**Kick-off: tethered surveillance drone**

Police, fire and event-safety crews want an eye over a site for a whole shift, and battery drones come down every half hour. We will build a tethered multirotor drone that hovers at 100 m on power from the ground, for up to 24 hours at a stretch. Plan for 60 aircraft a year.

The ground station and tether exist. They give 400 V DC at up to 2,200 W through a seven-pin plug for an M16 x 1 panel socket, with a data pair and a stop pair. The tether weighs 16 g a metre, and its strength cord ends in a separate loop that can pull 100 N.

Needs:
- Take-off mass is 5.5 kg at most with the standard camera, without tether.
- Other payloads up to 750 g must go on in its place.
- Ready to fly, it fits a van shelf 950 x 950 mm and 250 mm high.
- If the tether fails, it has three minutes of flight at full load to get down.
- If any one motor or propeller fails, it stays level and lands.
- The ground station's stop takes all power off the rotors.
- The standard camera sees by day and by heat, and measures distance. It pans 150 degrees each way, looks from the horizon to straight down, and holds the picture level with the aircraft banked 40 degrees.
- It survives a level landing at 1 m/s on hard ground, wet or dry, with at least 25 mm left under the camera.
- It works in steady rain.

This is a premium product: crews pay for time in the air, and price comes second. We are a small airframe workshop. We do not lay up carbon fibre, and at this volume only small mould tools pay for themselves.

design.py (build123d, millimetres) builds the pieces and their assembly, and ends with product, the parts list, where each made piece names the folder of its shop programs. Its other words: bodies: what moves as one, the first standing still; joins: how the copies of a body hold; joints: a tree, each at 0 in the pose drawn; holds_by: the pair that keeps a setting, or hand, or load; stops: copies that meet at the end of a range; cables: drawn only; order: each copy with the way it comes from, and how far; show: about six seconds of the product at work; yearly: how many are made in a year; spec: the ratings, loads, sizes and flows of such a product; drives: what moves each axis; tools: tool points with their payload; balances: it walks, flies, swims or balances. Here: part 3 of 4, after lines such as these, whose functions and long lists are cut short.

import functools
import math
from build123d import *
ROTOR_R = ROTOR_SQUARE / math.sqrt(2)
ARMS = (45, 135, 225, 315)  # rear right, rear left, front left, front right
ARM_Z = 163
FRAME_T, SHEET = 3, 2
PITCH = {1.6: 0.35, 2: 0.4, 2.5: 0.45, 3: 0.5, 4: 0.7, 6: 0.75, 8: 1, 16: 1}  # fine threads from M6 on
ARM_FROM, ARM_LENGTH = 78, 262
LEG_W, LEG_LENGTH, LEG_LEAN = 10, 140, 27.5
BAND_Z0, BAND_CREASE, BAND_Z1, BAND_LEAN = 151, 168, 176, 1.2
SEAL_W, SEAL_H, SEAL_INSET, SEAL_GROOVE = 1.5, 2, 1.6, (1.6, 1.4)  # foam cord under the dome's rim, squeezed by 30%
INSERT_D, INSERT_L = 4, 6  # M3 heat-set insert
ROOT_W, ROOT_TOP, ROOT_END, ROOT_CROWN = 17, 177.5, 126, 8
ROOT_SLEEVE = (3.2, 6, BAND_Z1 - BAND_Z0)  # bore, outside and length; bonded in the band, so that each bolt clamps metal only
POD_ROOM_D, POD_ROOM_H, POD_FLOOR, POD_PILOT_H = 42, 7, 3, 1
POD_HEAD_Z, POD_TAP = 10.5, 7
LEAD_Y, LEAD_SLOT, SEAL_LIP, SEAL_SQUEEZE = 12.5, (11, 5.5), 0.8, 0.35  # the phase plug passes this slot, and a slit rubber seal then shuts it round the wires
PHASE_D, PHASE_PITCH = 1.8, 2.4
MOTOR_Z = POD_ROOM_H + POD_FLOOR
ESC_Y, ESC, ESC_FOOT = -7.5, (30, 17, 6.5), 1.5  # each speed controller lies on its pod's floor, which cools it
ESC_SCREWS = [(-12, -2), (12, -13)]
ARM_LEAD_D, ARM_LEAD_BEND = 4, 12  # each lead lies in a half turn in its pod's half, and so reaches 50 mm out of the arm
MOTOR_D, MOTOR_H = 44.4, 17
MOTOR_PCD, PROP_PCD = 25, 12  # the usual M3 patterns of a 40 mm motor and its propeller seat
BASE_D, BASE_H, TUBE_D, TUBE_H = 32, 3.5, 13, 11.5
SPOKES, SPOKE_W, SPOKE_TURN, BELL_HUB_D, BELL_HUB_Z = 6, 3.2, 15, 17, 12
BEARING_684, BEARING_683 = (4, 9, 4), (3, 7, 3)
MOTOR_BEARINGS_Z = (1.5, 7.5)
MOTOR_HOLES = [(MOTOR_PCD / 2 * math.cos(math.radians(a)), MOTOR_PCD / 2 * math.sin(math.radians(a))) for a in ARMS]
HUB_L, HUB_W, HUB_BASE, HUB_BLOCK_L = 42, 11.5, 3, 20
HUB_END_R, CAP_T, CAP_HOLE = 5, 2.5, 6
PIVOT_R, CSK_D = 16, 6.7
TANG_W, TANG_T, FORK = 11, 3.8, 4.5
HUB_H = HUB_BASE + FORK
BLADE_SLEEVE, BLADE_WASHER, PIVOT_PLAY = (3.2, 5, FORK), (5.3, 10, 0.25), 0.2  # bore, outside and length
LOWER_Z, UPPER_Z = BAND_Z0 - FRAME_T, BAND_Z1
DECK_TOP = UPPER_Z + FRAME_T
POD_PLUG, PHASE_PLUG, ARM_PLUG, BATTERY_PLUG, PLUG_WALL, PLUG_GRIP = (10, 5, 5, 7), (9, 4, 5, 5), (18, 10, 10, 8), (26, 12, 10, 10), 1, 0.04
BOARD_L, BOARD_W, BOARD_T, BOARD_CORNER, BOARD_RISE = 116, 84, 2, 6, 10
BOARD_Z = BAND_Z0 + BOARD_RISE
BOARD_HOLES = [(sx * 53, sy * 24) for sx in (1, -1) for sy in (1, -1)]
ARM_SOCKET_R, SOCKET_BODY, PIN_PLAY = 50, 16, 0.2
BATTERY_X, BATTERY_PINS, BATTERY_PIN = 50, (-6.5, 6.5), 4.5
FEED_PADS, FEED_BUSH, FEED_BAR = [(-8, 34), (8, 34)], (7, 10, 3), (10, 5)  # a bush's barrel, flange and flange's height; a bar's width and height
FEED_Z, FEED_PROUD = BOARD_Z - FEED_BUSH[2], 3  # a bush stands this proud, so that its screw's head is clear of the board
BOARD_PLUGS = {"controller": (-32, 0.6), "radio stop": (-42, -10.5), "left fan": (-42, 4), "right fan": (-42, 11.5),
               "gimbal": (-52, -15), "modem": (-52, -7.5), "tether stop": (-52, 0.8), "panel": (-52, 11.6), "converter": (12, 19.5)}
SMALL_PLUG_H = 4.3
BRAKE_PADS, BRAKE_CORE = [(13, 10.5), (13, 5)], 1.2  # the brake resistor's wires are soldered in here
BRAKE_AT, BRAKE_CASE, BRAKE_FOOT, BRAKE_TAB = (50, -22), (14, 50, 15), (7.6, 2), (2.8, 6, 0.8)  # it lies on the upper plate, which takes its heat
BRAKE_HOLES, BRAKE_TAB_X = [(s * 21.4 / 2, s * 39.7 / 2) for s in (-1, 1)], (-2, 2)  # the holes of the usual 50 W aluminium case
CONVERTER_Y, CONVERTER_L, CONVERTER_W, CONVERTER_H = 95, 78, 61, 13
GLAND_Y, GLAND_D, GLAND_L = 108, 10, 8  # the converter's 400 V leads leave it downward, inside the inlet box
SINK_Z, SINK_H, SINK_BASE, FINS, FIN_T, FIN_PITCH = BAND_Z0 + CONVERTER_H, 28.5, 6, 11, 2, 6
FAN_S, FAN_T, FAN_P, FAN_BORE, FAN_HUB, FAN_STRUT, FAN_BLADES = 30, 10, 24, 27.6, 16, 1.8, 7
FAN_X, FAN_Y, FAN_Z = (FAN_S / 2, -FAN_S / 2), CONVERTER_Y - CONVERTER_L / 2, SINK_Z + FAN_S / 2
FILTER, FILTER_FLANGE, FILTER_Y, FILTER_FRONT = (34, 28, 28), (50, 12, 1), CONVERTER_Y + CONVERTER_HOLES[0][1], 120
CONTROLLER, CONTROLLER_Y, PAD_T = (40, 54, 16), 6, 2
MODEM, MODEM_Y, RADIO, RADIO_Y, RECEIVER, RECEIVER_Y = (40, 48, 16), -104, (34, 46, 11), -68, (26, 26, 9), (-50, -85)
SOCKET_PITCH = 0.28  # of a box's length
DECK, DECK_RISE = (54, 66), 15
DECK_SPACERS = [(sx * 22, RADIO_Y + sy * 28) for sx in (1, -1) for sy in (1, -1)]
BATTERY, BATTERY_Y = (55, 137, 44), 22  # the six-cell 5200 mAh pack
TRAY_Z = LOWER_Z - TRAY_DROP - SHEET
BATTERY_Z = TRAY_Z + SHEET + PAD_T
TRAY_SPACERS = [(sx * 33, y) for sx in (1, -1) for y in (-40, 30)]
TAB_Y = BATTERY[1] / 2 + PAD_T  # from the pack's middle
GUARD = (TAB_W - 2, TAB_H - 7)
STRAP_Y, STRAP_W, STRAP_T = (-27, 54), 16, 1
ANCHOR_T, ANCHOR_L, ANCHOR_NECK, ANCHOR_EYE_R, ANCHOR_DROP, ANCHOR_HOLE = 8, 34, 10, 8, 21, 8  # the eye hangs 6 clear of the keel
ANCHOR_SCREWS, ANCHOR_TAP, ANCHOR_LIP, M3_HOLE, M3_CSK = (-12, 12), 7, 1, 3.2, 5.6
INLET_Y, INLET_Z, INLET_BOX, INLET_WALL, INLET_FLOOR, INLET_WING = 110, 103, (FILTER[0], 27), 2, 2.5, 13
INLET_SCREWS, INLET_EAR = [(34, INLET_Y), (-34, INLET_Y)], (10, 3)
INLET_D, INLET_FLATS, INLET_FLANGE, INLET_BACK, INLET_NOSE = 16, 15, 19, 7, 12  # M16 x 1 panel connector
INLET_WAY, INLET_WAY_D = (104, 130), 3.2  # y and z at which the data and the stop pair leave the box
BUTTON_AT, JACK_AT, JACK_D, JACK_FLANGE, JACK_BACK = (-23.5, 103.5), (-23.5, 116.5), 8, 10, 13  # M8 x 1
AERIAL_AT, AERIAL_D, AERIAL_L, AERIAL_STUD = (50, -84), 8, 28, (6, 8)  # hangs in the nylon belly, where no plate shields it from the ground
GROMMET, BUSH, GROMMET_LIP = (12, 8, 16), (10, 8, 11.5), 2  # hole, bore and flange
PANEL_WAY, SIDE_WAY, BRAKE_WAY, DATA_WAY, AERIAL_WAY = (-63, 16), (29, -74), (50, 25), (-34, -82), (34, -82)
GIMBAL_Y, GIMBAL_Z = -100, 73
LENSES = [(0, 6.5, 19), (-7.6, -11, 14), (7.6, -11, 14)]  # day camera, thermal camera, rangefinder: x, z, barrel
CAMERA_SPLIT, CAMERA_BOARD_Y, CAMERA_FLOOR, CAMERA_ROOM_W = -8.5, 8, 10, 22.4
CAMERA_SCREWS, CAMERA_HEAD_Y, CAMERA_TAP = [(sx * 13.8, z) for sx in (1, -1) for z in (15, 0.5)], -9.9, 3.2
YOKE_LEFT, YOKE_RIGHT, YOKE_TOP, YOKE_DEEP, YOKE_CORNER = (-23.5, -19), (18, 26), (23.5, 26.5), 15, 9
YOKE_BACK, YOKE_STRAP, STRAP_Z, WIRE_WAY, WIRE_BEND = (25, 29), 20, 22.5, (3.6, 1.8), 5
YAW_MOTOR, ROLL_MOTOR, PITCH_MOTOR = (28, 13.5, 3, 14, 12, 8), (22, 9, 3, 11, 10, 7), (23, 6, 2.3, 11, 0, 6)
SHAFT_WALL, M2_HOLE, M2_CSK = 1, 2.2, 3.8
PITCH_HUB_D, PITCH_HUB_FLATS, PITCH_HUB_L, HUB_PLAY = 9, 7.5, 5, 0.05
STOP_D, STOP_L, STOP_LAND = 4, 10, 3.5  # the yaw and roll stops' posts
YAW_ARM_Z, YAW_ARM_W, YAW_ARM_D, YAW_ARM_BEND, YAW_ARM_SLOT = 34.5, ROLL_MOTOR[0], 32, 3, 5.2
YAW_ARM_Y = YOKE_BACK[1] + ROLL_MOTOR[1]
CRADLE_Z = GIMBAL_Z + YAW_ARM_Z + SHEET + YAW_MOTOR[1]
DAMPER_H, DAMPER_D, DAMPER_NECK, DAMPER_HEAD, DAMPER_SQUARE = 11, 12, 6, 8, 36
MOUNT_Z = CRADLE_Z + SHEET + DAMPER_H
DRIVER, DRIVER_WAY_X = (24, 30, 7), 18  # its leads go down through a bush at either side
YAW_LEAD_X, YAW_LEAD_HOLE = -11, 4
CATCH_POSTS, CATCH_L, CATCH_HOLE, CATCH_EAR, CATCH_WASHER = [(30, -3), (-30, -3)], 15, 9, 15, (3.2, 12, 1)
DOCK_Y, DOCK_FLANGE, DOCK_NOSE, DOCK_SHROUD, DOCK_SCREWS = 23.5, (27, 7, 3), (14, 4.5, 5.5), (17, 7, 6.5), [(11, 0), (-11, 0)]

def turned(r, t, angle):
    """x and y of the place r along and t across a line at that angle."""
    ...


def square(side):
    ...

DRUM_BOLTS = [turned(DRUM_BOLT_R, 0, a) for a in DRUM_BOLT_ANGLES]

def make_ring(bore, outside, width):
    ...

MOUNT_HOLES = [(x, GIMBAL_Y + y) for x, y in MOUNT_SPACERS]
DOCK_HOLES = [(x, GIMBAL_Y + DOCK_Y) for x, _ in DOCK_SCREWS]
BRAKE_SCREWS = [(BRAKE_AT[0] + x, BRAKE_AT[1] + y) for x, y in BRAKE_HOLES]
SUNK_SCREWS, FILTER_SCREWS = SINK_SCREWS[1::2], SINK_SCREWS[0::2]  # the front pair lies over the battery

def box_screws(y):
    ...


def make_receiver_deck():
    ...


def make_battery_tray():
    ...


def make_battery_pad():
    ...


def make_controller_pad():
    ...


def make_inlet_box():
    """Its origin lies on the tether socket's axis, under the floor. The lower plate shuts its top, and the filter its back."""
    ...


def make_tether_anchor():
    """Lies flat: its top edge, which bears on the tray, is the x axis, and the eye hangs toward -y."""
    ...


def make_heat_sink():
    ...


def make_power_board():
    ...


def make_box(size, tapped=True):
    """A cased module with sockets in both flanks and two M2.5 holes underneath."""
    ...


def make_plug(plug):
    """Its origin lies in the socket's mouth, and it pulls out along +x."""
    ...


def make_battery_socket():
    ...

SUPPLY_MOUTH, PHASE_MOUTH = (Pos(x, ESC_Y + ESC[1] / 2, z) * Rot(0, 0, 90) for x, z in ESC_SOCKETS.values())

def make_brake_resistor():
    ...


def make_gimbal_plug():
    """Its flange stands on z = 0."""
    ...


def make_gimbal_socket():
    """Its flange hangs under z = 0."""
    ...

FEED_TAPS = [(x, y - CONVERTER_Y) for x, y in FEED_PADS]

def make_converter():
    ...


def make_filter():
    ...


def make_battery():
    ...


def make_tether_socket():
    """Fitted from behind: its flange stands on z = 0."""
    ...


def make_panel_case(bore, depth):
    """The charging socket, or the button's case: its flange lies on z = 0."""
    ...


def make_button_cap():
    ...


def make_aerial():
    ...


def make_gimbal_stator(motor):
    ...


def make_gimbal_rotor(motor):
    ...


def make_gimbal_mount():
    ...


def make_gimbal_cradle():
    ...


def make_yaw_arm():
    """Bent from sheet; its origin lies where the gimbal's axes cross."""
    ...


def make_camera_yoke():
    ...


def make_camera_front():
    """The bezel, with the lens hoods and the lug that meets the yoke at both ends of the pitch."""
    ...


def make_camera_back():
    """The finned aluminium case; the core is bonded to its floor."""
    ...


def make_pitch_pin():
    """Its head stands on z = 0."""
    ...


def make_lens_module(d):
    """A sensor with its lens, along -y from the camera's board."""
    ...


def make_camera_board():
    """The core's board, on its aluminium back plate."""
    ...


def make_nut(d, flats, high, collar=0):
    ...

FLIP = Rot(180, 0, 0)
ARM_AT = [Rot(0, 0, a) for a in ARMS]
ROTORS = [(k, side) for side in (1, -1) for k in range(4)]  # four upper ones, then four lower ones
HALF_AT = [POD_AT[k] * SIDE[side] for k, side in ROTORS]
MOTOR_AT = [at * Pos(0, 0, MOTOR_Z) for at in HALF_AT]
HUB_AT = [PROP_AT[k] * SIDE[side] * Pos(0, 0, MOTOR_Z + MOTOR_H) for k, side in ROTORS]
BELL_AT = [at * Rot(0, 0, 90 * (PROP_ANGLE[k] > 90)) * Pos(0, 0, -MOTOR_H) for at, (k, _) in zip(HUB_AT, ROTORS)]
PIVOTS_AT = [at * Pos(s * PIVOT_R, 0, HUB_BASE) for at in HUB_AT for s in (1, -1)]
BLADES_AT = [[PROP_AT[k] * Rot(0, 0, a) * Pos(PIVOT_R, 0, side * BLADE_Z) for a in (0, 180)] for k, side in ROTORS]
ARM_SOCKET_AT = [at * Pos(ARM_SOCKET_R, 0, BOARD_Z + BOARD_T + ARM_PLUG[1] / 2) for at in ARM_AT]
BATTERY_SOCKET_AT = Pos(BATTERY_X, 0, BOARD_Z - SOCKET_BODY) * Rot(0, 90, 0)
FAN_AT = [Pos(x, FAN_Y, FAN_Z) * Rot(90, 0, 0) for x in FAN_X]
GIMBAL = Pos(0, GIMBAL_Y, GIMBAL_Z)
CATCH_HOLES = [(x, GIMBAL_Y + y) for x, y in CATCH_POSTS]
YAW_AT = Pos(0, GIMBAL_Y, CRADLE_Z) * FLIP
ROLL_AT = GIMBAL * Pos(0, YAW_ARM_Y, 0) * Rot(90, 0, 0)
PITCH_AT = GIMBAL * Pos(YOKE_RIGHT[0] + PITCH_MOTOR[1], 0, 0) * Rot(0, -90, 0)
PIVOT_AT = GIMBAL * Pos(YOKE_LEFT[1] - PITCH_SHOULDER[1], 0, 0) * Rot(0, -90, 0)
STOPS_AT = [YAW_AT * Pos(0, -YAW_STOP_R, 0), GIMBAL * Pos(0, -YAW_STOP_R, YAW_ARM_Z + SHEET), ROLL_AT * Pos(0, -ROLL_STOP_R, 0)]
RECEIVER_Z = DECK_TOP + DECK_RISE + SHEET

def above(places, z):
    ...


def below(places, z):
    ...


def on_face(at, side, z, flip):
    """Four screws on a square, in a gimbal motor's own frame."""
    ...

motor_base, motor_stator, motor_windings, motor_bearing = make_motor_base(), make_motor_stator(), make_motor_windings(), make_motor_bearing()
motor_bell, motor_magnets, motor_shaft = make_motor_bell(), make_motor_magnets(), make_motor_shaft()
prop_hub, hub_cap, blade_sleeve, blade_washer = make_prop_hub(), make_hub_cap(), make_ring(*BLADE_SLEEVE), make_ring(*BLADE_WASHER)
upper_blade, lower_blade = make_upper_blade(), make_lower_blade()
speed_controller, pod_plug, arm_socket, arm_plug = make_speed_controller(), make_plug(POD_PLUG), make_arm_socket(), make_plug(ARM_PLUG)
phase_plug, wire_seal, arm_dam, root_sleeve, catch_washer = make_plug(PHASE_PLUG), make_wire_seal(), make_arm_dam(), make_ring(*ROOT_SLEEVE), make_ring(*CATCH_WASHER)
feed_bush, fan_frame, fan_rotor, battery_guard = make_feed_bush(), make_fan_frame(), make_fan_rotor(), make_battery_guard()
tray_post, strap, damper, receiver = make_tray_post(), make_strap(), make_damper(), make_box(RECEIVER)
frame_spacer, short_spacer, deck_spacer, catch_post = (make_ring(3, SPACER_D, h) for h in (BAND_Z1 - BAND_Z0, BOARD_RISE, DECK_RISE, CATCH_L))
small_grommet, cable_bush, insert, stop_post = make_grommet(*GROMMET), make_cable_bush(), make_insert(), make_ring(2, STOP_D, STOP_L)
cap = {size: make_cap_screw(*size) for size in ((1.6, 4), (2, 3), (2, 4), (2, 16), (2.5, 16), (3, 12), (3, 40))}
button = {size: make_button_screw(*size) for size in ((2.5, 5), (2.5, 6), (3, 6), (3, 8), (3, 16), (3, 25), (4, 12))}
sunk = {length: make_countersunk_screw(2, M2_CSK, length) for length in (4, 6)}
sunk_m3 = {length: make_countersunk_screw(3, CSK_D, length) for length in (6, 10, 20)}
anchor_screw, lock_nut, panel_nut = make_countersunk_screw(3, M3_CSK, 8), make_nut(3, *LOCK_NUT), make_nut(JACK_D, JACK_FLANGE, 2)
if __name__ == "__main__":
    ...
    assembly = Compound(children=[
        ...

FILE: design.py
        *[at * Pos(x, y, POD_HEAD_Z) * cap[2, 16] for at in HALF_AT[:4] for x, y in DRUM_BOLTS],  # Pod drum bolt
        *[at * Pos(x, y, POD_ROOM_H) * FLIP * sunk_m3[6] for at in HALF_AT for x, y in MOTOR_HOLES],  # Motor screw
        *[at * motor_base for at in MOTOR_AT],  # Motor base
        *[at * Rot(0, 0, 5) * motor_stator for at in MOTOR_AT],  # Motor stator
        *[at * Rot(0, 0, 5) * motor_windings for at in MOTOR_AT],  # Motor windings
        *[at * Pos(0, 0, z) * motor_bearing for at in MOTOR_AT for z in MOTOR_BEARINGS_Z],  # Motor bearing
        *[at * motor_bell for at in BELL_AT],  # Motor bell
        *[at * motor_magnets for at in BELL_AT],  # Motor magnets
        *[at * motor_shaft for at in BELL_AT],  # Motor shaft
        *[at * prop_hub for at in HUB_AT],  # Propeller hub
        *[at * Pos(s * PROP_PCD / 2, 0, HUB_H) * cap[3, 12] for at in HUB_AT for s in (1, -1)],  # Hub screw
        *[at * Pos(0, 0, HUB_H) * hub_cap for at in HUB_AT],  # Hub cap
        *[at * Pos(0, 0, FORK + CAP_T) * sunk_m3[10] for at in PIVOTS_AT],  # Blade screw
        *[at * upper_blade for pair in BLADES_AT[:4] for at in pair],  # Upper blade
        *[at * lower_blade for pair in BLADES_AT[4:] for at in pair],  # Lower blade
        *[at * blade_sleeve for at in PIVOTS_AT],  # Blade sleeve
        *[at * Pos(0, 0, z) * blade_washer for z in (0, FORK - BLADE_WASHER[2]) for at in PIVOTS_AT],  # Blade washer
        *[at * speed_controller for at in HALF_AT],  # Speed controller
        *[at * SUPPLY_MOUTH * pod_plug for at in HALF_AT],  # Pod plug
        *[at * PHASE_MOUTH * phase_plug for at in HALF_AT],  # Phase plug
        *[at * wire_seal for at in HALF_AT],  # Wire seal
        *[at * Pos(x, y, POD_ROOM_H - ESC_FOOT) * FLIP * cap[2, 4] for at in HALF_AT for x, y in ESC_SCREWS],  # Speed controller screw
        Pos(0, 0, BOARD_Z) * make_power_board(),  # Power board-1
        *[at * short_spacer for at in above(BOARD_HOLES, BAND_Z0)],  # Board spacer
        *[at * button[3, 8] for at in below(BOARD_HOLES, LOWER_Z)],  # Board spacer screw
        *[at * button[3, 6] for at in above(BOARD_HOLES, BOARD_Z + BOARD_T)],  # Board screw
        *[at * arm_socket for at in ARM_SOCKET_AT],  # Arm socket
        *[at * arm_plug for at in ARM_SOCKET_AT],  # Arm plug
        *[at * feed_bush for at in above(FEED_PADS, BOARD_Z)],  # Feed bush
        *[at * button[4, 12] for at in above(FEED_PADS, BOARD_Z + BOARD_T + FEED_PROUD)],  # Feed screw
        BATTERY_SOCKET_AT * make_battery_socket(),  # Battery socket-1
        BATTERY_SOCKET_AT * make_plug(BATTERY_PLUG),  # Battery plug-1
        Pos(*BRAKE_AT, DECK_TOP) * make_brake_resistor(),  # Brake resistor-1
        *[at * button[3, 6] for at in above(BRAKE_SCREWS, DECK_TOP + BRAKE_FOOT[1])],  # Resistor screw
        Pos(0, CONVERTER_Y, BAND_Z0) * make_converter(),  # Converter-1
        Pos(0, CONVERTER_Y, SINK_Z) * make_heat_sink(),  # Heat sink-1
        Pos(0, FILTER_Y, LOWER_Z) * make_filter(),  # Input filter-1
        *[at * sunk_m3[20] for at in below(SUNK_SCREWS, LOWER_Z)],  # Converter screw
        *[at * button[3, 25] for at in below(FILTER_SCREWS, LOWER_Z - FILTER_FLANGE[2])],  # Filter screw
        *[at * fan_frame for at in FAN_AT],  # Fan frame
        *[at * fan_rotor for at in FAN_AT],  # Fan rotor
        *[at * Pos(s * FAN_P / 2, -FAN_P / 2, FAN_T) * button[3, 16] for at in FAN_AT for s in (1, -1)],  # Fan screw
        Pos(0, CONTROLLER_Y, DECK_TOP) * make_controller_pad(),  # Controller pad-1
        Pos(0, CONTROLLER_Y, DECK_TOP + PAD_T) * make_box(CONTROLLER, False),  # Flight controller-1
        Pos(0, MODEM_Y, BAND_Z0) * make_box(MODEM),  # Data modem-1
        *[at * button[2.5, 6] for at in below(box_screws(MODEM_Y), LOWER_Z)],  # Modem screw
        Pos(0, RADIO_Y, DECK_TOP) * make_box(RADIO),  # Radio-1
        *[at * button[2.5, 6] for at in below(box_screws(RADIO_Y), UPPER_Z)],  # Radio screw
        Pos(*AERIAL_AT, LOWER_Z) * make_aerial(),  # Aerial-1
        Pos(*AERIAL_AT, BAND_Z0) * make_nut(AERIAL_STUD[0], AERIAL_D, 2),  # Aerial nut-1
        Pos(0, RADIO_Y, RECEIVER_Z - SHEET) * make_receiver_deck(),  # Receiver deck-1
        *[at * deck_spacer for at in above(DECK_SPACERS, DECK_TOP)],  # Deck spacer
        *[at * button[3, 8] for at in below(DECK_SPACERS, UPPER_Z) + above(DECK_SPACERS, RECEIVER_Z)],  # Deck screw
        *[Pos(0, y, RECEIVER_Z) * receiver for y in RECEIVER_Y],  # Satellite receiver
        *[at * button[2.5, 5] for y in RECEIVER_Y for at in below(box_screws(y), RECEIVER_Z - SHEET)],  # Receiver screw
        Pos(0, 0, TRAY_Z) * make_battery_tray(),  # Battery tray-1
        *[at * tray_post for at in above(TRAY_SPACERS, TRAY_Z + SHEET)],  # Tray post
        *[at * button[3, 8] for at in above(TRAY_SPACERS, BAND_Z0) + below(TRAY_SPACERS, TRAY_Z)],  # Tray screw
        Pos(0, BATTERY_Y, TRAY_Z + SHEET) * make_battery_pad(),  # Battery pad-1
        Pos(0, BATTERY_Y, BATTERY_Z) * make_battery(),  # Battery-1
        *[Pos(0, BATTERY_Y, BATTERY_Z + 1 + GUARD[1] / 2) * Rot(0, 0, a) * Pos(0, TAB_Y, 0) * Rot(90, 0, 0) * battery_guard for a in (0, 180)],  # Battery guard
        *[Pos(0, y, TRAY_Z) * strap for y in STRAP_Y],  # Battery strap
        Plane.YZ.offset(-ANCHOR_T / 2).location * Pos(0, TRAY_Z, 0) * make_tether_anchor(),  # Tether anchor-1
        *[Pos(0, y, TRAY_Z + SHEET) * anchor_screw for y in ANCHOR_SCREWS],  # Anchor screw
        Pos(0, INLET_Y, INLET_Z) * make_inlet_box(),  # Inlet box-1
        *[at * button[3, 6] for at in below(INLET_SCREWS, LOWER_Z - INLET_EAR[1])],  # Inlet screw
        Pos(0, INLET_Y, INLET_Z + INLET_FLOOR) * make_tether_socket(),  # Tether socket-1
        Pos(0, INLET_Y, INLET_Z) * FLIP * make_nut(INLET_D, INLET_FLANGE, 3),  # Socket nut-1
        Pos(*JACK_AT, INLET_Z) * FLIP * make_panel_case(5.6, 10),  # Charging socket-1
        Pos(*BUTTON_AT, INLET_Z) * FLIP * make_panel_case(5.6, 3),  # Button case-1
        Pos(*BUTTON_AT, INLET_Z - 1) * FLIP * make_button_cap(),  # Button cap-1
        *[at * Rot(0, 0, 30) * panel_nut for at in above([JACK_AT, BUTTON_AT], INLET_Z + INLET_FLOOR)],  # Panel nut
        *[at * short_spacer for at in above(MOUNT_HOLES, MOUNT_Z + SHEET)],  # Mount spacer
        *[at * button[3, 8] for at in above(MOUNT_HOLES, BAND_Z0)],  # Mount spacer screw
        *[at * button[3, 6] for at in below(MOUNT_HOLES, MOUNT_Z)],  # Mount screw
        Pos(0, GIMBAL_Y, MOUNT_Z) * make_gimbal_mount(),  # Gimbal mount-1
        Pos(0, GIMBAL_Y, MOUNT_Z + SHEET) * make_box(DRIVER),  # Gimbal driver-1
        *[at * button[2.5, 5] for at in below(box_screws(GIMBAL_Y), MOUNT_Z)],  # Driver screw
        Pos(0, GIMBAL_Y + DOCK_Y, MOUNT_Z + SHEET) * make_gimbal_plug(),  # Gimbal plug-1
        *[at * button[2.5, 5] for at in below(DOCK_HOLES, MOUNT_Z)],  # Plug screw
        Pos(0, GIMBAL_Y + DOCK_Y, LOWER_Z) * make_gimbal_socket(),  # Gimbal socket-1
        *[at * button[2.5, 6] for at in above(DOCK_HOLES, BAND_Z0)],  # Socket screw
        *[at * catch_post for at in below(CATCH_HOLES, MOUNT_Z)],  # Catch post
        *[at * catch_washer for at in below(CATCH_HOLES, MOUNT_Z - CATCH_L)],  # Catch washer
        *[at * button[3, 8] for at in above(CATCH_HOLES, MOUNT_Z + SHEET) + below(CATCH_HOLES, MOUNT_Z - CATCH_L - CATCH_WASHER[2])],  # Catch screw
        *[Pos(x, GIMBAL_Y + y, MOUNT_Z - DAMPER_H / 2) * damper for x, y in square(DAMPER_SQUARE)],  # Damper
        Pos(0, GIMBAL_Y, CRADLE_Z) * make_gimbal_cradle(),  # Gimbal cradle-1
        *[at * cable_bush for at in above([(0, GIMBAL_Y)], CRADLE_Z + SHEET) + below([(s * DRIVER_WAY_X, GIMBAL_Y) for s in (1, -1)], MOUNT_Z)],  # Cable bush
        YAW_AT * make_gimbal_stator(YAW_MOTOR),  # Yaw stator-1
        YAW_AT * make_gimbal_rotor(YAW_MOTOR),  # Yaw rotor-1
        *[at * sunk[4] for at in on_face(YAW_AT, YAW_MOTOR[3], -SHEET, True)],  # Yaw stator screw
        GIMBAL * make_yaw_arm(),  # Yaw arm-1
        *[at * sunk[4] for at in on_face(YAW_AT, YAW_MOTOR[4], YAW_MOTOR[1] + SHEET, False)],  # Yaw rotor screw
        *[at * stop_post for at in STOPS_AT],  # Stop post
        *[at * Pos(0, 0, -SHEET) * FLIP * sunk[6] for at in STOPS_AT],  # Stop screw
        ROLL_AT * make_gimbal_stator(ROLL_MOTOR),  # Roll stator-1
        ROLL_AT * make_gimbal_rotor(ROLL_MOTOR),  # Roll rotor-1
        *[at * sunk[4] for at in on_face(ROLL_AT, ROLL_MOTOR[3], -SHEET, True)],  # Roll stator screw
        GIMBAL * make_camera_yoke(),  # Camera yoke-1
        *[at * sunk[6] for at in on_face(ROLL_AT, ROLL_MOTOR[4], YAW_ARM_Y - YOKE_BACK[0], False)],  # Roll rotor screw
        PITCH_AT * make_gimbal_stator(PITCH_MOTOR),  # Pitch stator-1
        PITCH_AT * make_gimbal_rotor(PITCH_MOTOR),  # Pitch rotor-1
        *[at * sunk[4] for at in on_face(PITCH_AT, PITCH_MOTOR[3], YOKE_RIGHT[0] + PITCH_MOTOR[1] - YOKE_RIGHT[1], True)],  # Pitch stator screw
        PIVOT_AT * make_ring(4.4, *BEARING_683[1:]),  # Pitch bearing outer ring-1
        PIVOT_AT * make_ring(BEARING_683[0], 4.3, BEARING_683[2]),  # Pitch bearing inner ring-1
        PIVOT_AT * Pos(0, 0, BEARING_683[2]) * make_pitch_pin(),  # Pitch pin-1
        GIMBAL * make_camera_front(),  # Camera front-1
        GIMBAL * make_camera_back(),  # Camera back-1
        *[GIMBAL * Pos(x, CAMERA_HEAD_Y, z) * Rot(90, 0, 0) * cap[1.6, 4] for x, z in CAMERA_SCREWS],  # Camera screw
        GIMBAL * Pos(LENSES[0][0], 0, LENSES[0][1]) * make_lens_module(LENSES[0][2]),  # Day camera-1
        GIMBAL * Pos(LENSES[1][0], 0, LENSES[1][1]) * make_lens_module(LENSES[1][2]),  # Thermal camera-1
        GIMBAL * Pos(LENSES[2][0], 0, LENSES[2][1]) * make_lens_module(LENSES[2][2]),  # Rangefinder-1
        GIMBAL * make_camera_board(),  # Camera board-1
    ])


# ================================================================ Wiring

UP, DOWN, AHEAD, AFT, LEFT, RIGHT = (0, 0, 1), (0, 0, -1), (0, -1, 0), (0, 1, 0), (-1, 0, 0), (1, 0, 0)


def cable(d, colour, points, at=Location()):
    """points: place and direction in the frame at, and the body if it isn't the airframe."""
    through = []
    for place, way, *body in points:
        start = (at * Pos(place)).position
        through.append([body[0] if body else "frame", [round(v, 2) for v in start], [round(v, 3) for v in ((at * Pos(Vector(place) + Vector(way))).position - start).normalized()]])
    return {"d": d, "finish": colour + " rubber", "through": through}


def flank(size, y, z, side, socket):
    """A socket in a box's left (-1) or right (1) flank: the front (-1), middle or rear (1) one."""
    return (side * (size[0] / 2 - 1), y + socket * size[1] * SOCKET_PITCH, z + size[2] / 2)


def phase_wire(at, lane):
    x, (_, y, z) = PHASE_PITCH * lane, (PHASE_MOUTH * Pos(PHASE_PLUG[2], 0, 0)).position
    bend = 3 * PHASE_D
    return cable(PHASE_D, "black", [((x, LEAD_Y, MOTOR_Z + BASE_H + 0.3), DOWN), ((x, LEAD_Y, z + bend), DOWN), ((x, LEAD_Y - bend, z), AHEAD), ((x, y, z), AHEAD)], at)


def arm_lead(k, side):
    """Two supply cores and a throttle pair in one sheath, from the arm's plug to a speed controller's, which it reaches in a half turn round the phase wires."""
    plug_z, (x, y, z), bend = ARM_SOCKET_AT[k].position.Z - ARM_Z, (SUPPLY_MOUTH * Pos(POD_PLUG[2], 0, 0)).position, ARM_LEAD_BEND
    root_z, run = plug_z - 2 + 2.5 * side, math.sqrt((2 * bend) ** 2 - (bend - y) ** 2)
    turn = [((x - bend - run, 0), (1, 0)), ((x - bend - run / 2, (bend + y) / 2), (bend - y, run)), ((x - bend, y + bend), (1, 0)), ((x, y), (0, -1))]
    return cable(ARM_LEAD_D, "black", [((ARM_SOCKET_R + ARM_PLUG[2], 3.5 * side, plug_z - 0.5 + 1.5 * side), RIGHT), ((ARM_FROM + 1, 0, root_z), RIGHT), ((ROOT_END, 0, side * z), RIGHT),
                                       *[((ROTOR_R + a, side * b, side * z), (u, side * v, 0)) for (a, b), (u, v) in turn]], ARM_AT[k] * Pos(0, 0, ARM_Z))


def brake_wire(pad, tab_x, via):
    """From the board, through a grommet in the upper plate, to a push-on tab of the resistor."""
    (x, y), way_x, bend, tab_z = pad, BRAKE_WAY[0] + tab_x, 6.5, DECK_TOP + BRAKE_CASE[2] / 2
    top = BOARD_Z + BOARD_T
    return cable(2, "white", [((x, y, top), UP), ((x + bend, y, top + bend), RIGHT), ((*via, top + 4), (1, 0.8, 0)), ((way_x, BRAKE_WAY[1], UPPER_Z), UP), ((way_x, BRAKE_WAY[1], tab_z - bend), UP),
                              ((way_x, BRAKE_WAY[1] - bend, tab_z), AHEAD), ((way_x, BRAKE_AT[1] + BRAKE_CASE[1] / 2 + BRAKE_TAB[1], tab_z), AHEAD)])


def dock_lead(d, colour, side):
    """From an end of the gimbal's plug, round a damper's head, to the driver."""
    start = Vector(side * DOCK_FLANGE[0] / 2, GIMBAL_Y + DOCK_Y, MOUNT_Z + SHEET + DOCK_FLANGE[2] / 2)
    end = Vector(flank(DRIVER, GIMBAL_Y, MOUNT_Z + SHEET, side, 1))
    x, bend, middle = side * DAMPER_SQUARE / 2, (start.Y - end.Y) / 2, (start + end) / 2
    return cable(d, colour, [(start, (side, 0, 0)), ((x, start.Y, start.Z), (side, 0, 0)), ((x + side * bend, middle.Y, middle.Z), AHEAD), ((x, end.Y, end.Z), (-side, 0, 0)), (end, (-side, 0, 0))])


def gimbal_lead(last, side, y, lane=0):
    """From a socket in the driver's flank, in a loose loop between the dampers, and through the hollow shafts as far as its motor or the camera."""
    mount, cradle, bend = MOUNT_Z - GIMBAL_Z, CRADLE_Z - GIMBAL_Z, WIRE_BEND
    socket_x, socket_z, way_x = side * (DRIVER[0] / 2 - 1), mount + SHEET + DRIVER[2] / 2, side * (DRIVER_WAY_X - 1.5)
    points = [((socket_x, y, socket_z), (side, 0, 0)), ((way_x, y, mount), DOWN)]
    if last == "yaw":
        return cable(1.5, "black", points + [((YAW_LEAD_X, 0, cradle + SHEET), DOWN), ((YAW_LEAD_X, 0, cradle), DOWN)], GIMBAL)
    x, slot_z, slot_y = 1.65 * lane, YAW_ARM_Z + 0.7, YAW_ARM_Y + 1.6
    points += [((way_x - side * bend, y, mount - bend), (-side, 0, 0)), ((x + side * bend, y / 2, mount - bend), (-side, 0, 0)), ((x, 0, mount - 2 * bend), DOWN)]
    points += [(p, way, "gimbal yaw") for p, way in (
        ((x, -0.8, slot_z + bend), DOWN), ((x, bend - 0.8, slot_z), AFT), ((x, slot_y - bend, slot_z), AFT), ((x, slot_y, slot_z - bend), DOWN), ((x, slot_y, 14), DOWN))]
    if last == "roll":
        return cable(1.5, "black", points + [((x, YAW_ARM_Y, 9.5), (0, -0.8, -1), "gimbal yaw")], GIMBAL)
    x, bore_z, strap_y, turn = 0.85 * lane, -0.6, YOKE_BACK[0] + 1.5, bend + WIRE_WAY[0] / 2
    groove_x, groove_z, corner = YOKE_RIGHT[1] - 0.9, YOKE_TOP[1] - 0.9, YOKE_CORNER - 0.9
    points += [((x, slot_y, bore_z + bend), DOWN, "gimbal yaw"), ((x, slot_y - bend, bore_z), AHEAD, "gimbal yaw")]
    points += [(p, way, "gimbal roll") for p, way in (
        ((x, strap_y + bend, bore_z), AHEAD), ((x, strap_y, bore_z + bend), UP), ((x, strap_y, groove_z - turn), UP), ((x, strap_y - turn, groove_z), AHEAD), ((x, turn, groove_z), AHEAD),
        ((turn, x, groove_z), RIGHT), ((groove_x - corner, x, groove_z), RIGHT), ((groove_x, x, groove_z - corner), DOWN), ((groove_x, x, 11), DOWN))]
    if last == "pitch":
        return cable(1.5, "black", points + [((YOKE_RIGHT[0] + PITCH_MOTOR[1], x, 7), (-0.6, 0, -1), "gimbal roll")], GIMBAL)
    hub_x = YOKE_RIGHT[0] - PITCH_HUB_L
    return cable(1.6, "grey", points + [((groove_x + 0.8, 0, bend - 0.9), DOWN, "gimbal roll"), ((groove_x + 0.8 - bend, 0, -0.9), LEFT, "gimbal roll"), ((hub_x, 0, 0), LEFT, "camera"),
                                        ((hub_x - bend, bend, 0), AFT, "camera"), ((hub_x - bend, CAMERA_BOARD_Y, 0), AFT, "camera")], GIMBAL)


def from_board(plug, rise):
    """A lead's start in one of the board's small plugs, and straight up from there."""
    return [((*BOARD_PLUGS[plug], BOARD_Z + BOARD_T + z), UP) for z in (0, rise)]


def over_edge(plug, x, y, lane=0):
    """The same for a lead that turns over the board's edge in a half circle, and goes down at x, y."""
    start = Vector(*BOARD_PLUGS[plug], BOARD_Z + BOARD_T) + Vector(0, lane, 0)
    grip, span = start + Vector(0, 0, SMALL_PLUG_H), Vector(x - start.X, y - start.Y, 0)
    return [(start, UP), (grip, UP), (grip + span / 2 + Vector(0, 0, span.length / 2), span), (grip + span, DOWN)]


def wiring():
    way_z, cups_z, grip_z, fan_y = LOWER_Z + FRAME_T / 2, INLET_Z + INLET_FLOOR + INLET_BACK, BOARD_Z - SOCKET_BODY - BATTERY_PLUG[2], FAN_Y - FAN_T
    controller, modem, radio = (CONTROLLER, CONTROLLER_Y, DECK_TOP + PAD_T), (MODEM, MODEM_Y, BAND_Z0), (RADIO, RADIO_Y, DECK_TOP)
    dock_y, dock_z, (side_x, side_y) = GIMBAL_Y + DOCK_Y + DOCK_SHROUD[1] / 2, LOWER_Z - 4.5, SIDE_WAY
    (panel_x, panel_y), (out_y, out_z), pair_y = PANEL_WAY, INLET_WAY, INLET_Y - 4.5
    cables = [phase_wire(at, lane) for at in HALF_AT for lane in (-1, 0, 1)] + [arm_lead(k, side) for k, side in ROTORS]
    for y, z, s, colour in zip(BATTERY_PINS, (108, 115), (-1, 1), ("red", "black")):
        cables += [
            cable(1.8, colour, [((3 * s, INLET_Y + 2, cups_z), UP), ((3 * s, INLET_Y + 2, 120), UP), ((6 * s, FILTER_FRONT, 128), AFT)]),
            cable(1.8, colour, [((6 * s, FILTER_FRONT, 133), AHEAD), ((2 * s, GLAND_Y, BAND_Z0 - GLAND_L), UP)]),
            cable(6, colour, [((BATTERY_X, y, grip_z), DOWN), ((BATTERY_X, y + grip_z - z, z), AFT), ((BATTERY[0] / 2 + 20, 58, z), AFT), ((BATTERY[0] / 2, 78, z), LEFT)])]
    for (x, y), t, z, out in ((BUTTON_AT, 1.1, 126.5, -31), (JACK_AT, -1.1, 124, -37)):
        cables.append(cable(2, "black", over_edge("panel", panel_x - 1.6, panel_y + 1 + t, 2 * t) + [
            ((panel_x - 1.6, panel_y + 1 + t, LOWER_Z - 6), DOWN), ((-58, 36, z), (0.3, 1, 0)), ((out, 92, z), (0.5, 1, 0)), ((x, y, INLET_Z + JACK_BACK), DOWN)]))
    return cables + [
        cable(1.8, "green", [((0, INLET_Y, cups_z), UP), ((0, FILTER_FRONT, 123), AFT)]),
        cable(2.5, "orange", [((3, pair_y, cups_z), UP), ((3, pair_y, out_z - 10), UP), ((13, out_y, out_z), RIGHT), ((19, out_y, out_z), RIGHT), ((32, 90, 134), (0.2, -1, 0.2)), ((39.5, 60, 139), AHEAD), ((39.5, -54, 139), AHEAD),
                              ((side_x + 1.5, side_y, way_z), UP), ((32, -85, 159), AHEAD), ((31, -94, 159), (-0.2, -1, 0)), (flank(*modem, 1, 0), LEFT)]),
        cable(2, "yellow", over_edge("tether stop", panel_x + 1.6, panel_y - 2) + [
            ((panel_x + 1.6, panel_y - 2, LOWER_Z - 6), DOWN), ((-55, 36, out_z), (0.3, 1, 0)), ((-32, 90, out_z), (0.3, 1, 0)),
            ((-19, out_y, out_z), RIGHT), ((-13, out_y, out_z), RIGHT), ((-3, pair_y, out_z - 10), DOWN), ((-3, pair_y, cups_z), DOWN)]),
        cable(1.6, "yellow", from_board("radio stop", 14) + [((-40, -20, 184.5), (0.2, -1, 0)), ((-29, -56, 184.5), (0.3, -1, 0)), (flank(*radio, -1, 0), RIGHT)]),
        cable(3, "grey", from_board("controller", 12) + [(flank(*controller, -1, 0), RIGHT)]),
        cable(1.4, "black", from_board("left fan", 13) + [((-45, 12, 184), AFT), ((-FAN_S + 1.5, fan_y, 187), AFT)]),
        cable(1.4, "black", from_board("right fan", 15) + [((-38, 22, 188), (0.3, 1, 0.2)), ((-22, 39, 192), RIGHT), ((-6, 39, 191), RIGHT), ((1.5, fan_y, 187), AFT)]),
        cable(1.6, "red", over_edge("modem", -66, -10) + [((-64, -22, 158.5), (0.3, -1, 0)), ((-46, -50, 158), (1, -1, 0)), ((-37, -80, 161), AHEAD), (flank(*modem, -1, 0), RIGHT)]),
        cable(1.6, "red", over_edge("gimbal", -63, -16) + [((-60, -28, 156), (0.3, -1, 0)), ((-44, -48, 156), (1, -1, 0)), ((-32, -66, 157), (0.4, -1, 0)),
                                                     ((-side_x, side_y, way_z), DOWN), ((-21, -69, 140), (1, 0.7, 0)), ((-12, -65.5, 142), RIGHT), ((-4, dock_y, dock_z), AHEAD)]),
        cable(2, "blue", [((4, dock_y, dock_z), AFT), ((11.5, -65.5, 142), RIGHT), ((20, -69, 140), (1, -0.7, 0)), ((side_x - 2, side_y, way_z), UP), ((27, -82.5, 159), AHEAD), (flank(*modem, 1, 1), LEFT)]),
        dock_lead(1.6, "red", -1), dock_lead(2, "blue", 1), brake_wire(BRAKE_PADS[0], BRAKE_TAB_X[0], (41, 17)), brake_wire(BRAKE_PADS[1], BRAKE_TAB_X[1], (46, 16)),
        cable(1.4, "yellow", from_board("converter", SMALL_PLUG_H) + [((14, 26, 173), AFT), ((15, 40, 168), (0, 1, -1)), ((16, 44, 162), (0.1, 0.45, -1)), ((17, 51, 156.5), AFT),
                                                                     ((17, CONVERTER_Y - CONVERTER_L / 2, 156.5), AFT)]),
        cable(2, "blue", [(flank(*modem, -1, 1), LEFT), ((*DATA_WAY, UPPER_Z + FRAME_T / 2), UP), ((-34, -70, 189), AFT), ((-31, -21, 189), AFT), (flank(*controller, -1, -1), RIGHT)]),
        cable(2, "black", [(flank(RECEIVER, RECEIVER_Y[0], RECEIVER_Z, 1, 0), RIGHT), ((30, -36, 199), AFT), ((30, -20, 192), (0, 1, -0.4)), (flank(*controller, 1, -1), LEFT)]),
        cable(2, "black", [(flank(RECEIVER, RECEIVER_Y[1], RECEIVER_Z, 1, 0), RIGHT), ((33, -66, 198), AFT), ((33, -8, 192), (0, 1, -0.3)), (flank(*controller, 1, 0), LEFT)]),
        cable(1.6, "black", [(flank(*radio, 1, 1), RIGHT), ((33, -42, 184), AFT), ((33, 8, 185), AFT), (flank(*controller, 1, 1), LEFT)]),
        cable(1.4, "black", [((*AERIAL_AT, LOWER_Z + AERIAL_STUD[1]), UP), ((*AERIAL_WAY, UPPER_Z + FRAME_T / 2), UP), (flank(*radio, 1, -1), LEFT)]),
        gimbal_lead("yaw", -1, -1), gimbal_lead("camera", -1, 1, -1), gimbal_lead("roll", 1, -1), gimbal_lead("pitch", 1, 1, 1)]


# ================================================================ Product


def copies(name, last, first=1):
    return [f"{name}-{n}" for n in range(first, last + 1)]


def nth(name, n, each=1):
    """The copies that belong to the n-th arm or rotor, counted from 0."""
    return copies(name, (n + 1) * each, n * each + 1)


def made(folder, material, finish, **more):
    return {"folder": folder, "material": material, "finish": finish, **more}


def bought(name, material, finish, grams, **more):
    return {"bought": name, "material": material, "finish": finish, "grams": grams, **more}


def tapped(d, places, z0, z1):
    return [{"male": False, "d": d, "pitch": PITCH[d], "from": [x, y, z0], "to": [x, y, z1]} for x, y in places]

def stud(d, z0, z1):
    return [{"male": True, "d": d, "pitch": PITCH[d], "from": [0, 0, z0], "to": [0, 0, z1]}]


def screws(size, *names):
    return {name: {"bought": size, "material": "stainless steel A2-70", "finish": "blackened steel"} for name in names}


def gimbal_screws(length, *names):
    return {name: bought(f"countersunk screw DIN 965 M2 x {length}", "stainless steel", "stainless steel", 0.15, threads=stud(2, -0.9, -length)) for name in names}


def gimbal_motor(axis, motor, grams):
    d, h, base, fixed, turning, shaft = motor
    name = f"hollow-shaft brushless gimbal motor {d} x {h}, bore {shaft - 2 * SHAFT_WALL}, 12 V, with ball bearings and magnetic encoder"
    return {f"{axis} stator": bought(name, "aluminium, steel and copper", "black anodised", grams * 0.6, threads=tapped(2, square(fixed), 0, base)),
            f"{axis} rotor": bought(name, "aluminium and steel", "black anodised", grams * 0.4, threads=tapped(2, square(turning), h, h - 3) if turning else [])}


def spacer(length):
    return bought(f"aluminium round spacer M3 x {length}, threaded, outside 6", "aluminium", "black anodised", round(0.06 * length, 1), threads=tapped(3, [(0, 0)], 0, length))


def grommet(size, grams):
    return bought(f"push-in rubber grommet for a {size[0]} mm hole, {size[0]} x {size[1]}, {FRAME_T} mm panel", "rubber", "black rubber", grams, flexible=True)


def module(name, case, finish, grams):
    return bought(name, case + " case with circuit boards", finish, grams, threads=tapped(2.5, box_screws(0), 0, 4))


def put(names, way=None, travel=40, **more):
    return {"put": [names] if isinstance(names, str) else names, **({"from": [round(v, 4) for v in way], "travel": travel} if way else {}), **more}


def group(name, steps, way, travel):
    return [{"group": name, "steps": steps}, put("@" + name, way, travel)]


def outward(k):
    return (*turned(1, 0, ARMS[k]), 0)


def along_leg(k):
    return (*turned(-math.sin(math.radians(LEG_LEAN)), 0, ARMS[k]), math.cos(math.radians(LEG_LEAN)))


FEET = ["Foot A-1", "Foot B-1", "Foot A-2", "Foot B-2"]
POD_HALVES = copies("Pod top", 4) + copies("Pod bottom", 4)
ROTOR_NAMES = [f"{level} {corner} rotor" for level in ("upper", "lower") for corner in ("rear right", "rear left", "front left", "front right")]
CAMERA_CORE = ["Camera board-1", "Day camera-1", "Thermal camera-1", "Rangefinder-1"]


def blades(n):
    return nth("Upper blade" if n < 4 else "Lower blade", n % 4, 2)


def swing(blade):
    """The name of a blade's body, and of its hinge."""
    return blade.lower().replace("-", " ")


def bell(n):
    return nth("Motor bell", n) + nth("Motor magnets", n) + nth("Motor shaft", n)


def pod_steps(n, out, inward):
    """The speed controller is pushed on the motor's plug before it is screwed down, and the arm's lead is plugged in with the half still open beside the arm."""
    motor = nth("Motor base", n) + nth("Motor stator", n) + nth("Motor windings", n) + nth("Motor bearing", n, 2) + bell(n)
    pull = Vector(turned(0, out[2], ARMS[n % 4]))
    return group(f"pod half {n + 1}", [
        put(POD_HALVES[n]), put(motor, out), put(nth("Motor screw", n, 4), inward), put(nth("Wire seal", n), inward),
        *group(f"speed controller {n + 1}", [put(nth("Speed controller", n)), put(nth("Phase plug", n), pull, 10)], inward, 40), put(nth("Speed controller screw", n, 2), inward),
        put(nth("Pod plug", n), path=[[round((POD_PLUG[3] + 0.5) * v, 3) for v in pull], [0, 0, 20 * inward[2]]])], out, 40)


def arm_steps(k):
    """The harness is fed through the arm from inside, small plugs first. The pod's halves and its motors are bedded on sealant."""
    return [put(nth("Arm", k), outward(k), 70), put(nth("Arm screw", k), UP),
            put(nth("Arm plug", k), path=[[round((ARM_PLUG[3] + 0.5) * v, 3) for v in outward(k)], [0, 0, 40]]), put(nth("Arm dam", k), in_place="poured"),
            *pod_steps(k + 4, DOWN, UP), *pod_steps(k, UP, DOWN), put(nth("Pod clamp bolt", k, 4) + nth("Pod drum bolt", k, 3), UP)]


def gear_steps(name, rod, rear, front):
    return group(name, [put(FEET[rear]), put(rod, AHEAD), put(FEET[front], AHEAD),
                        *[put(nth(piece, k), along_leg(k)) for k in (rear, front) for piece in ("Leg", "Leg clamp")]], DOWN, 60)


def propeller_steps(n):
    """Each propeller is built and balanced on the bench; its two screws then go in through the cap."""
    way = UP if n < 4 else DOWN
    return [*group(f"propeller {n + 1}", [
        put(nth("Propeller hub", n)), put(nth("Blade sleeve", n, 2), way), put(nth("Blade washer", n, 2), way), put(blades(n), way), put(nth("Blade washer", n + len(ROTORS), 2), way),
        put(nth("Hub cap", n), way), put(nth("Blade screw", n, 2), way)], way, 40), put(nth("Hub screw", n, 2), way)]


def order():
    camera = [
        put("Camera yoke-1"), put(["Roll stator-1", "Roll rotor-1"], AFT), put(copies("Roll rotor screw", 4), AHEAD),
        put(["Pitch bearing outer ring-1", "Pitch bearing inner ring-1"], LEFT, 15),
        *group("camera head", [put("Camera back-1"), put(["Pitch stator-1", "Pitch rotor-1"], RIGHT), put(CAMERA_CORE, AHEAD), put("Camera front-1", AHEAD), put(copies("Camera screw", 4), AHEAD)], DOWN, 50),
        put(copies("Pitch stator screw", 4), RIGHT), put("Pitch pin-1", LEFT)]
    yaw_arm = [put("Yaw arm-1"), put("Stop post-2", UP), put("Stop screw-2", DOWN), put("Stop post-3", AHEAD), put("Stop screw-3", AFT)]
    gimbal = [
        put("Gimbal cradle-1"), put("Cable bush-1", UP), put("Stop post-1", DOWN), put("Stop screw-1", UP), put(["Yaw stator-1", "Yaw rotor-1"], DOWN), put(copies("Yaw stator screw", 4), UP),
        *group("yaw arm", yaw_arm, DOWN, 40), put(copies("Yaw rotor screw", 4), DOWN), *group("camera", camera, AHEAD, 70), put(copies("Roll stator screw", 4), AFT), put(copies("Damper", 4), UP),
        *group("gimbal mount", [put("Gimbal mount-1"), put(copies("Cable bush", 3, 2), DOWN), put("Gimbal driver-1", UP), put(copies("Driver screw", 2), DOWN),
                                put("Gimbal plug-1", UP), put(copies("Plug screw", 2), DOWN), put(copies("Catch post", 2), DOWN), put(copies("Catch screw", 2), UP)], UP, 30),
        *[put(nth("Catch washer", n), path=[[0, 0, -3], [x, 0, 0]]) for n, (x, _) in enumerate(CATCH_POSTS)], put(copies("Catch screw", 4, 3), DOWN)]
    return [
        put("Lower plate-1"), put(copies("Grommet", 3), UP), put("Gimbal socket-1", DOWN), put(copies("Socket screw", 2), UP),
        put("Aerial-1", DOWN), put("Aerial nut-1", UP), put(copies("Board spacer", 4), UP), put(copies("Board spacer screw", 4), DOWN),
        put(copies("Tray post", 4), DOWN), put(copies("Tray screw", 4), UP), put(copies("Mount spacer", 4), DOWN), put(copies("Mount spacer screw", 4), UP),
        put("Data modem-1", UP), put(copies("Modem screw", 2), DOWN), put("Converter-1", UP),
        *group("cooler", [put("Heat sink-1"), *[put(nth("Fan frame", n) + nth("Fan rotor", n), AHEAD) for n in (0, 1)], put(copies("Fan screw", 4), AHEAD)], UP, 50),
        put(copies("Converter screw", 2), DOWN), put("Input filter-1", DOWN), put(copies("Filter screw", 2), DOWN),
        *group("inlet", [put("Inlet box-1"), put("Tether socket-1", UP, 60), put("Socket nut-1", DOWN), put("Charging socket-1", DOWN), put(["Button case-1", "Button cap-1"], DOWN), put(copies("Panel nut", 2), UP, 15)], DOWN, 60),
        put(copies("Inlet screw", 2), DOWN),
        *group("power board", [put("Power board-1"), put(copies("Arm socket", 4), UP), put(copies("Feed bush", 2), DOWN), put("Battery socket-1", DOWN)], UP, 60),
        put(copies("Board screw", 4), UP), put(copies("Feed screw", 2), UP),
        *group("band", [put("Centre band-1"), put(copies("Root sleeve", 12), UP)], UP, 60), *[step for k in range(4) for step in arm_steps(k)],
        *group("upper plate", [
            put("Upper plate-1"), put(copies("Grommet", 6, 4), UP), put(copies("Frame spacer", 2), DOWN), put(copies("Spacer screw", 2), UP), put("Brake resistor-1", UP), put(copies("Resistor screw", 2), UP),
            put("Radio-1", UP), put(copies("Radio screw", 2), DOWN), put(copies("Deck spacer", 4), UP), put(copies("Deck screw", 4), DOWN)], UP, 60),
        put(copies("Root bolt", 12), UP), put(copies("Root nut", 12), DOWN),
        *gear_steps("right gear", "Side rod-1", 0, 3), *gear_steps("left gear", "Side rod-2", 1, 2), put(copies("Clamp cap", 4), UP), put(copies("Leg clamp bolt", 8), UP),
        put("Controller pad-1", UP), put("Flight controller-1", UP),
        *group("receivers", [put("Receiver deck-1"), put(copies("Satellite receiver", 2), UP), put(copies("Receiver screw", 4), DOWN)], UP, 30), put(copies("Deck screw", 8, 5), UP),
        *group("tray", [
            put("Battery tray-1"), put("Tether anchor-1", DOWN), put(copies("Anchor screw", 2), UP), put("Battery pad-1", UP), put("Battery guard-1", AHEAD, 10), put("Battery guard-2", AFT, 10),
            put("Battery-1", UP, 60), put(copies("Battery strap", 2), in_place="wound")], DOWN, 70),
        put(copies("Tray screw", 8, 5), DOWN), put("Battery plug-1", DOWN, 60),
        put("Belly shell-1", DOWN, 160), put(copies("Belly screw", 2), DOWN, 80), *group("gimbal", gimbal, DOWN, 90), put(copies("Mount screw", 4), DOWN, 90),
        put("Dome seal-1", UP, 50), *group("top shell", [put("Top shell-1"), put(copies("Shell insert", 4), DOWN)], UP, 60), put(copies("Cover screw", 4), DOWN, 100),
        *[step for n in range(8) for step in propeller_steps(n)]]


MOTOR = "brushless outrunner motor 4006, 380 KV, 26 V, 16 A, shaft 4"
FAN = "axial fan with brushless motor, 30 x 30 x 10, 12 V 1 W, 7 m3/h"
BUTTON = "sealed push button M8 x 1, latching, 30 V 1 A"
CORE = "day, thermal and rangefinder camera core with inertial sensor and aluminium back plate, 12 V 4 W"
PLATE, FITTING, NYLON, GLOSS = ("aluminium 6061-T6", "black anodised"), ("aluminium 7075-T6", "black anodised"), ("PA12", "#1c1c1d plastic"), ("PA12", "#0e0e0f paint")
RUBBER = ("rubber CR", "black rubber")  # 70 Shore A
BLADES = [(blade, rotor, at) for n, rotor in enumerate(ROTOR_NAMES) for blade, at in zip(blades(n), BLADES_AT[n])]
SPIN = {name: 1080 for name in (*ROTOR_NAMES, "right fan", "left fan")}
CROSSING = [0, GIMBAL_Y, GIMBAL_Z]

product = {
    "name": "Tethered coaxial X8 surveillance drone",
    "yearly": 60,
    "pieces": {
        "Centre band": made("centre_band", *GLOSS), "Top shell": made("top_shell", *GLOSS), "Belly shell": made("belly_shell", *GLOSS),
        "Lower plate": made("lower_plate", *PLATE), "Upper plate": made("upper_plate", *PLATE),
        "Receiver deck": made("receiver_deck", *PLATE), "Battery tray": made("battery_tray", "aluminium 5052-H32", "black anodised"), "Inlet box": made("inlet_box", *NYLON),
        "Arm": made("arm", *PLATE), "Leg": made("leg", *PLATE), "Side rod": made("side_rod", *PLATE),
        "Leg clamp": made("leg_clamp", *FITTING), "Clamp cap": made("clamp_cap", *FITTING), "Foot A": made("foot_a", *RUBBER), "Foot B": made("foot_b", *RUBBER),
        "Pod top": made("pod_top", *PLATE), "Pod bottom": made("pod_bottom", *PLATE),
        "Propeller hub": made("prop_hub", "aluminium 7075-T6", "grey anodised", threads=tapped(3, [(PIVOT_R, 0), (-PIVOT_R, 0)], HUB_BASE, 0)),
        "Hub cap": made("hub_cap", "aluminium 7075-T6", "dark grey anodised"),
        # The two blades of a rotor are paired by mass to 0.02 g, and each propeller is balanced on its hub.
        "Upper blade": made("upper_blade", "PA6-GF30", "#161617 plastic"), "Lower blade": made("lower_blade", "PA6-GF30", "#161617 plastic"),
        "Blade sleeve": bought("steel spacer sleeve {} x {} x {}".format(*BLADE_SLEEVE), "stainless steel", "stainless steel", 0.4),
        "Blade washer": bought("ptfe washer M5, {} x {} x {}".format(*BLADE_WASHER), "PTFE", "white plastic", 0.03),
        "Root sleeve": bought("aluminium round spacer M3 x {2}, plain, outside {1}".format(*ROOT_SLEEVE), "aluminium", "aluminium", 1.4),
        "Tray post": made("tray_post", *PLATE), "Tether anchor": made("tether_anchor", *FITTING),
        "Heat sink": made("heat_sink", "aluminium 6063-T6", "black anodised"), "Power board": made("power_board", "FR4", "green"),
        "Battery pad": made("battery_pad", "foam", "dark grey foam"), "Battery guard": made("battery_guard", "foam", "dark grey foam"), "Controller pad": made("controller_pad", "foam", "dark grey foam"),
        "Gimbal mount": made("gimbal_mount", *PLATE), "Gimbal cradle": made("gimbal_cradle", *PLATE), "Yaw arm": made("yaw_arm", "aluminium 5052-H32", "dark grey anodised"),
        "Camera yoke": made("camera_yoke", "PA12", "#4a4a4c paint"), "Camera front": made("camera_front", "PA12", "#58585a paint"), "Camera back": made("camera_back", "aluminium 6061-T6", "grey anodised"),
        "Pitch pin": made("pitch_pin", "stainless steel 303", "stainless steel"),
        "Motor base": bought(MOTOR, "aluminium 7075", "black anodised", 6, threads=tapped(3, MOTOR_HOLES, 0, BASE_H)),
        "Motor stator": bought(MOTOR, "silicon steel", "dark grey paint", 23), "Motor windings": bought(MOTOR, "copper", "nickel", 19),
        "Motor bearing": bought(MOTOR, "bearing steel", "steel", 1), "Motor magnets": bought(MOTOR, "neodymium", "nickel", 6), "Motor shaft": bought(MOTOR, "stainless steel", "steel", 2),
        "Motor bell": bought(MOTOR, "aluminium and steel", "steel", 10, threads=tapped(3, [turned(PROP_PCD / 2, 0, a) for a in (0, 90, 180, 270)], MOTOR_H, BELL_HUB_Z)),
        "Speed controller": bought("brushless speed controller 40 A, 35 V, potted, with sealed sockets and braking current set to 1.5 A", "potted circuit board on aluminium", "black plastic", 10),
        "Brake resistor": bought("aluminium-housed non-inductive resistor 2.2 ohm 50 W, 500 J pulse, with 130 C thermal fuse and push-on tabs", "aluminium case", "gold anodised", 28),
        # Converter, brake resistor and speed controllers lie on thermal paste.
        "Converter": bought("isolated DC-DC tether converter 400 V to 26 V, 2200 W, 98%, with a 3 to 30 V enable input, and ideal diode and M4 bars at its output", "potted aluminium case", "aluminium", 205,
                            threads=tapped(4, FEED_TAPS, FEED_Z - BAND_Z0, FEED_Z - BAND_Z0 - FEED_BAR[1])),
        "Input filter": bought("DC line filter 500 V 10 A, with 8 A fuse and surge arrester", "potted steel case", "nickel", 70),
        "Fan frame": bought(FAN, "pbt, glass-filled", "black plastic", 5.2), "Fan rotor": bought(FAN, "pbt, glass-filled", "dark grey plastic", 3.6),
        "Battery": bought("lithium polymer battery 6S 22.2 V 5200 mAh, 137 x 55 x 44, 35 C, with 125 A fuse, 8 AWG leads, protection and balancing board and thermistor", "lithium polymer cells", "#2a4a8a plastic", 695),
        "Battery strap": bought("hook-and-loop battery strap 16 x 250", "webbing", "black fabric", 4, flexible=True),
        "Battery socket": bought("keyed two-pole board socket, 150 A", "nylon and brass", "yellow plastic", 10), "Battery plug": bought("keyed two-pole plug, 150 A", "nylon and brass", "yellow plastic", 12),
        "Arm socket": bought("keyed board socket, two poles of 60 A and four signal pins", "nylon and brass", "yellow plastic", 5), "Arm plug": bought("keyed plug, two poles of 60 A and four signal pins", "nylon and brass", "yellow plastic", 6),
        "Pod plug": bought("sealed keyed plug, two poles of 20 A and two signal pins", "nylon and brass", "yellow plastic", 1), "Phase plug": bought("sealed keyed plug, three poles of 20 A", "nylon and brass", "yellow plastic", 0.8),
        "Wire seal": bought("slit three-wire seal for a slot {} x {}".format(*LEAD_SLOT), "silicone", "black rubber", 0.2, flexible=True), "Arm dam": bought("neutral-cure silicone sealant, 1 ml", "silicone", "grey rubber", 1),
        "Gimbal plug": bought("keyed blind-mate panel plug, two poles of 3 A and eight Ethernet pins, with leads", "nylon and brass", "black plastic", 2, threads=tapped(2.5, DOCK_SCREWS, 0, DOCK_FLANGE[2])),
        "Gimbal socket": bought("keyed blind-mate panel socket with floating contacts, two poles of 3 A and eight Ethernet pins, with leads", "nylon and brass", "black plastic", 2, threads=tapped(2.5, DOCK_SCREWS, 0, -DOCK_FLANGE[2])),
        "Feed bush": bought("solder-in terminal bush for M4, 130 A", "tinned brass", "nickel", 2),
        "Tether socket": bought("locking circular panel socket M16 x 1, rear mounting, 7 pins with leading earth, 600 V, 10 A", "nickel-plated brass", "nickel", 12, threads=stud(INLET_D, 0, -INLET_NOSE)),
        "Socket nut": bought("panel nut M16 x 1", "brass", "nickel", 3, threads=tapped(INLET_D, [(0, 0)], 0, 3)),
        "Charging socket": {"bought": "JACK 5.5x2.1"}, "Panel nut": bought("panel nut M8 x 1", "brass", "nickel", 0.6, threads=tapped(JACK_D, [(0, 0)], 0, 2)),
        "Button case": bought(BUTTON, "nickel-plated brass", "nickel", 3, threads=stud(JACK_D, 0, -JACK_D)), "Button cap": bought(BUTTON, "nickel-plated brass", "nickel", 0.5),
        "Aerial": bought("2.4 GHz stub aerial 8 x 28 with M6 x 0.75 panel stud", "plastic and brass", "black plastic", 4, threads=stud(AERIAL_STUD[0], 0, AERIAL_STUD[1])),
        "Aerial nut": bought("panel nut M6 x 0.75", "brass", "nickel", 0.4, threads=tapped(AERIAL_STUD[0], [(0, 0)], 0, 2)),
        "Flight controller": bought("flight controller with three inertial sensors and barometer, 5 V 3 W", "aluminium case with circuit boards", "#e06a10 paint", 60),
        "Data modem": module("two-wire Ethernet modem and video encoder, 12 V 5 W", "aluminium", "grey anodised", 70), "Radio": module("2.4 GHz radio link with latching stop contact, 5 V 2 W", "plastic", "dark grey plastic", 35),
        "Satellite receiver": module("satellite receiver with patch aerial and compass, 5 V 0.3 W", "plastic", "white plastic", 20), "Gimbal driver": module("three-axis brushless gimbal driver, 12 V 3 W", "aluminium", "black anodised", 12),
        "Damper": bought("push-in silicone damping ball 12 mm", "silicone", "blue rubber", 1, flexible=True),
        **gimbal_motor("Yaw", YAW_MOTOR, 32), **gimbal_motor("Roll", ROLL_MOTOR, 16), **gimbal_motor("Pitch", PITCH_MOTOR, 10),
        "Camera board": bought(CORE, "FR4 with parts", "green plastic", 6), "Day camera": bought(CORE, "glass and aluminium", "#08080c plastic", 16),
        "Thermal camera": bought(CORE, "germanium and aluminium", "#08080c plastic", 9), "Rangefinder": bought(CORE, "glass and aluminium", "#08080c plastic", 7),
        "Pitch bearing outer ring": {"bought": "BEARING 683"}, "Pitch bearing inner ring": {"bought": "BEARING 683"},
        "Shell insert": {"bought": f"INSERT M3x{INSERT_L}"}, "Dome seal": bought(f"closed-cell EPDM foam cord {SEAL_W} x {SEAL_H}, self-adhesive, cut to length", "foam", "black foam", 0.5, flexible=True),
        "Stop post": bought(f"aluminium round spacer M2 x {STOP_L}, threaded, outside {STOP_D}", "aluminium", "black anodised", 0.25, threads=tapped(2, [(0, 0)], 0, STOP_L)),
        "Grommet": grommet(GROMMET, 1), "Cable bush": bought(f"flanged cable bush for a {BUSH[0]} mm hole", "ABS", "black plastic", 0.1),
        "Anchor screw": bought("countersunk screw DIN 965 M3 x 8", "stainless steel", "stainless steel", 0.4, threads=stud(3, -1.3, -8)),
        "Frame spacer": spacer(BAND_Z1 - BAND_Z0), "Board spacer": spacer(BOARD_RISE), "Mount spacer": spacer(BOARD_RISE), "Deck spacer": spacer(DECK_RISE), "Catch post": spacer(CATCH_L),
        "Catch washer": bought("penny washer M3, {1} x {2}".format(*CATCH_WASHER), "stainless steel", "stainless steel", 0.8),
        # Every screw that has no lock nut goes into its metal thread with medium thread locker.
        **screws("ISO4762 M3x40", "Root bolt", "Cover screw"), **screws("ISO4762 M3x12", "Belly screw", "Hub screw"), **screws("ISO4762 M2.5x16", "Pod clamp bolt"), **screws("ISO4762 M2x16", "Pod drum bolt"),
        **screws("ISO4762 M2x4", "Speed controller screw"), **screws("ISO4762 M2x3", "Arm screw"), **screws("ISO4762 M1.6x4", "Camera screw"),
        **screws("ISO10642 M3x6", "Motor screw"), **screws("ISO10642 M3x10", "Blade screw"), **screws("ISO10642 M3x20", "Converter screw"),
        **screws("ISO7380 M3x8", "Spacer screw", "Deck screw", "Tray screw", "Board spacer screw", "Mount spacer screw", "Catch screw"), **screws("ISO7380 M3x6", "Board screw", "Mount screw", "Inlet screw", "Resistor screw"),
        **screws("ISO7380 M3x16", "Fan screw", "Leg clamp bolt"), **screws("ISO7380 M3x25", "Filter screw"), **screws("ISO7380 M4x12", "Feed screw"),
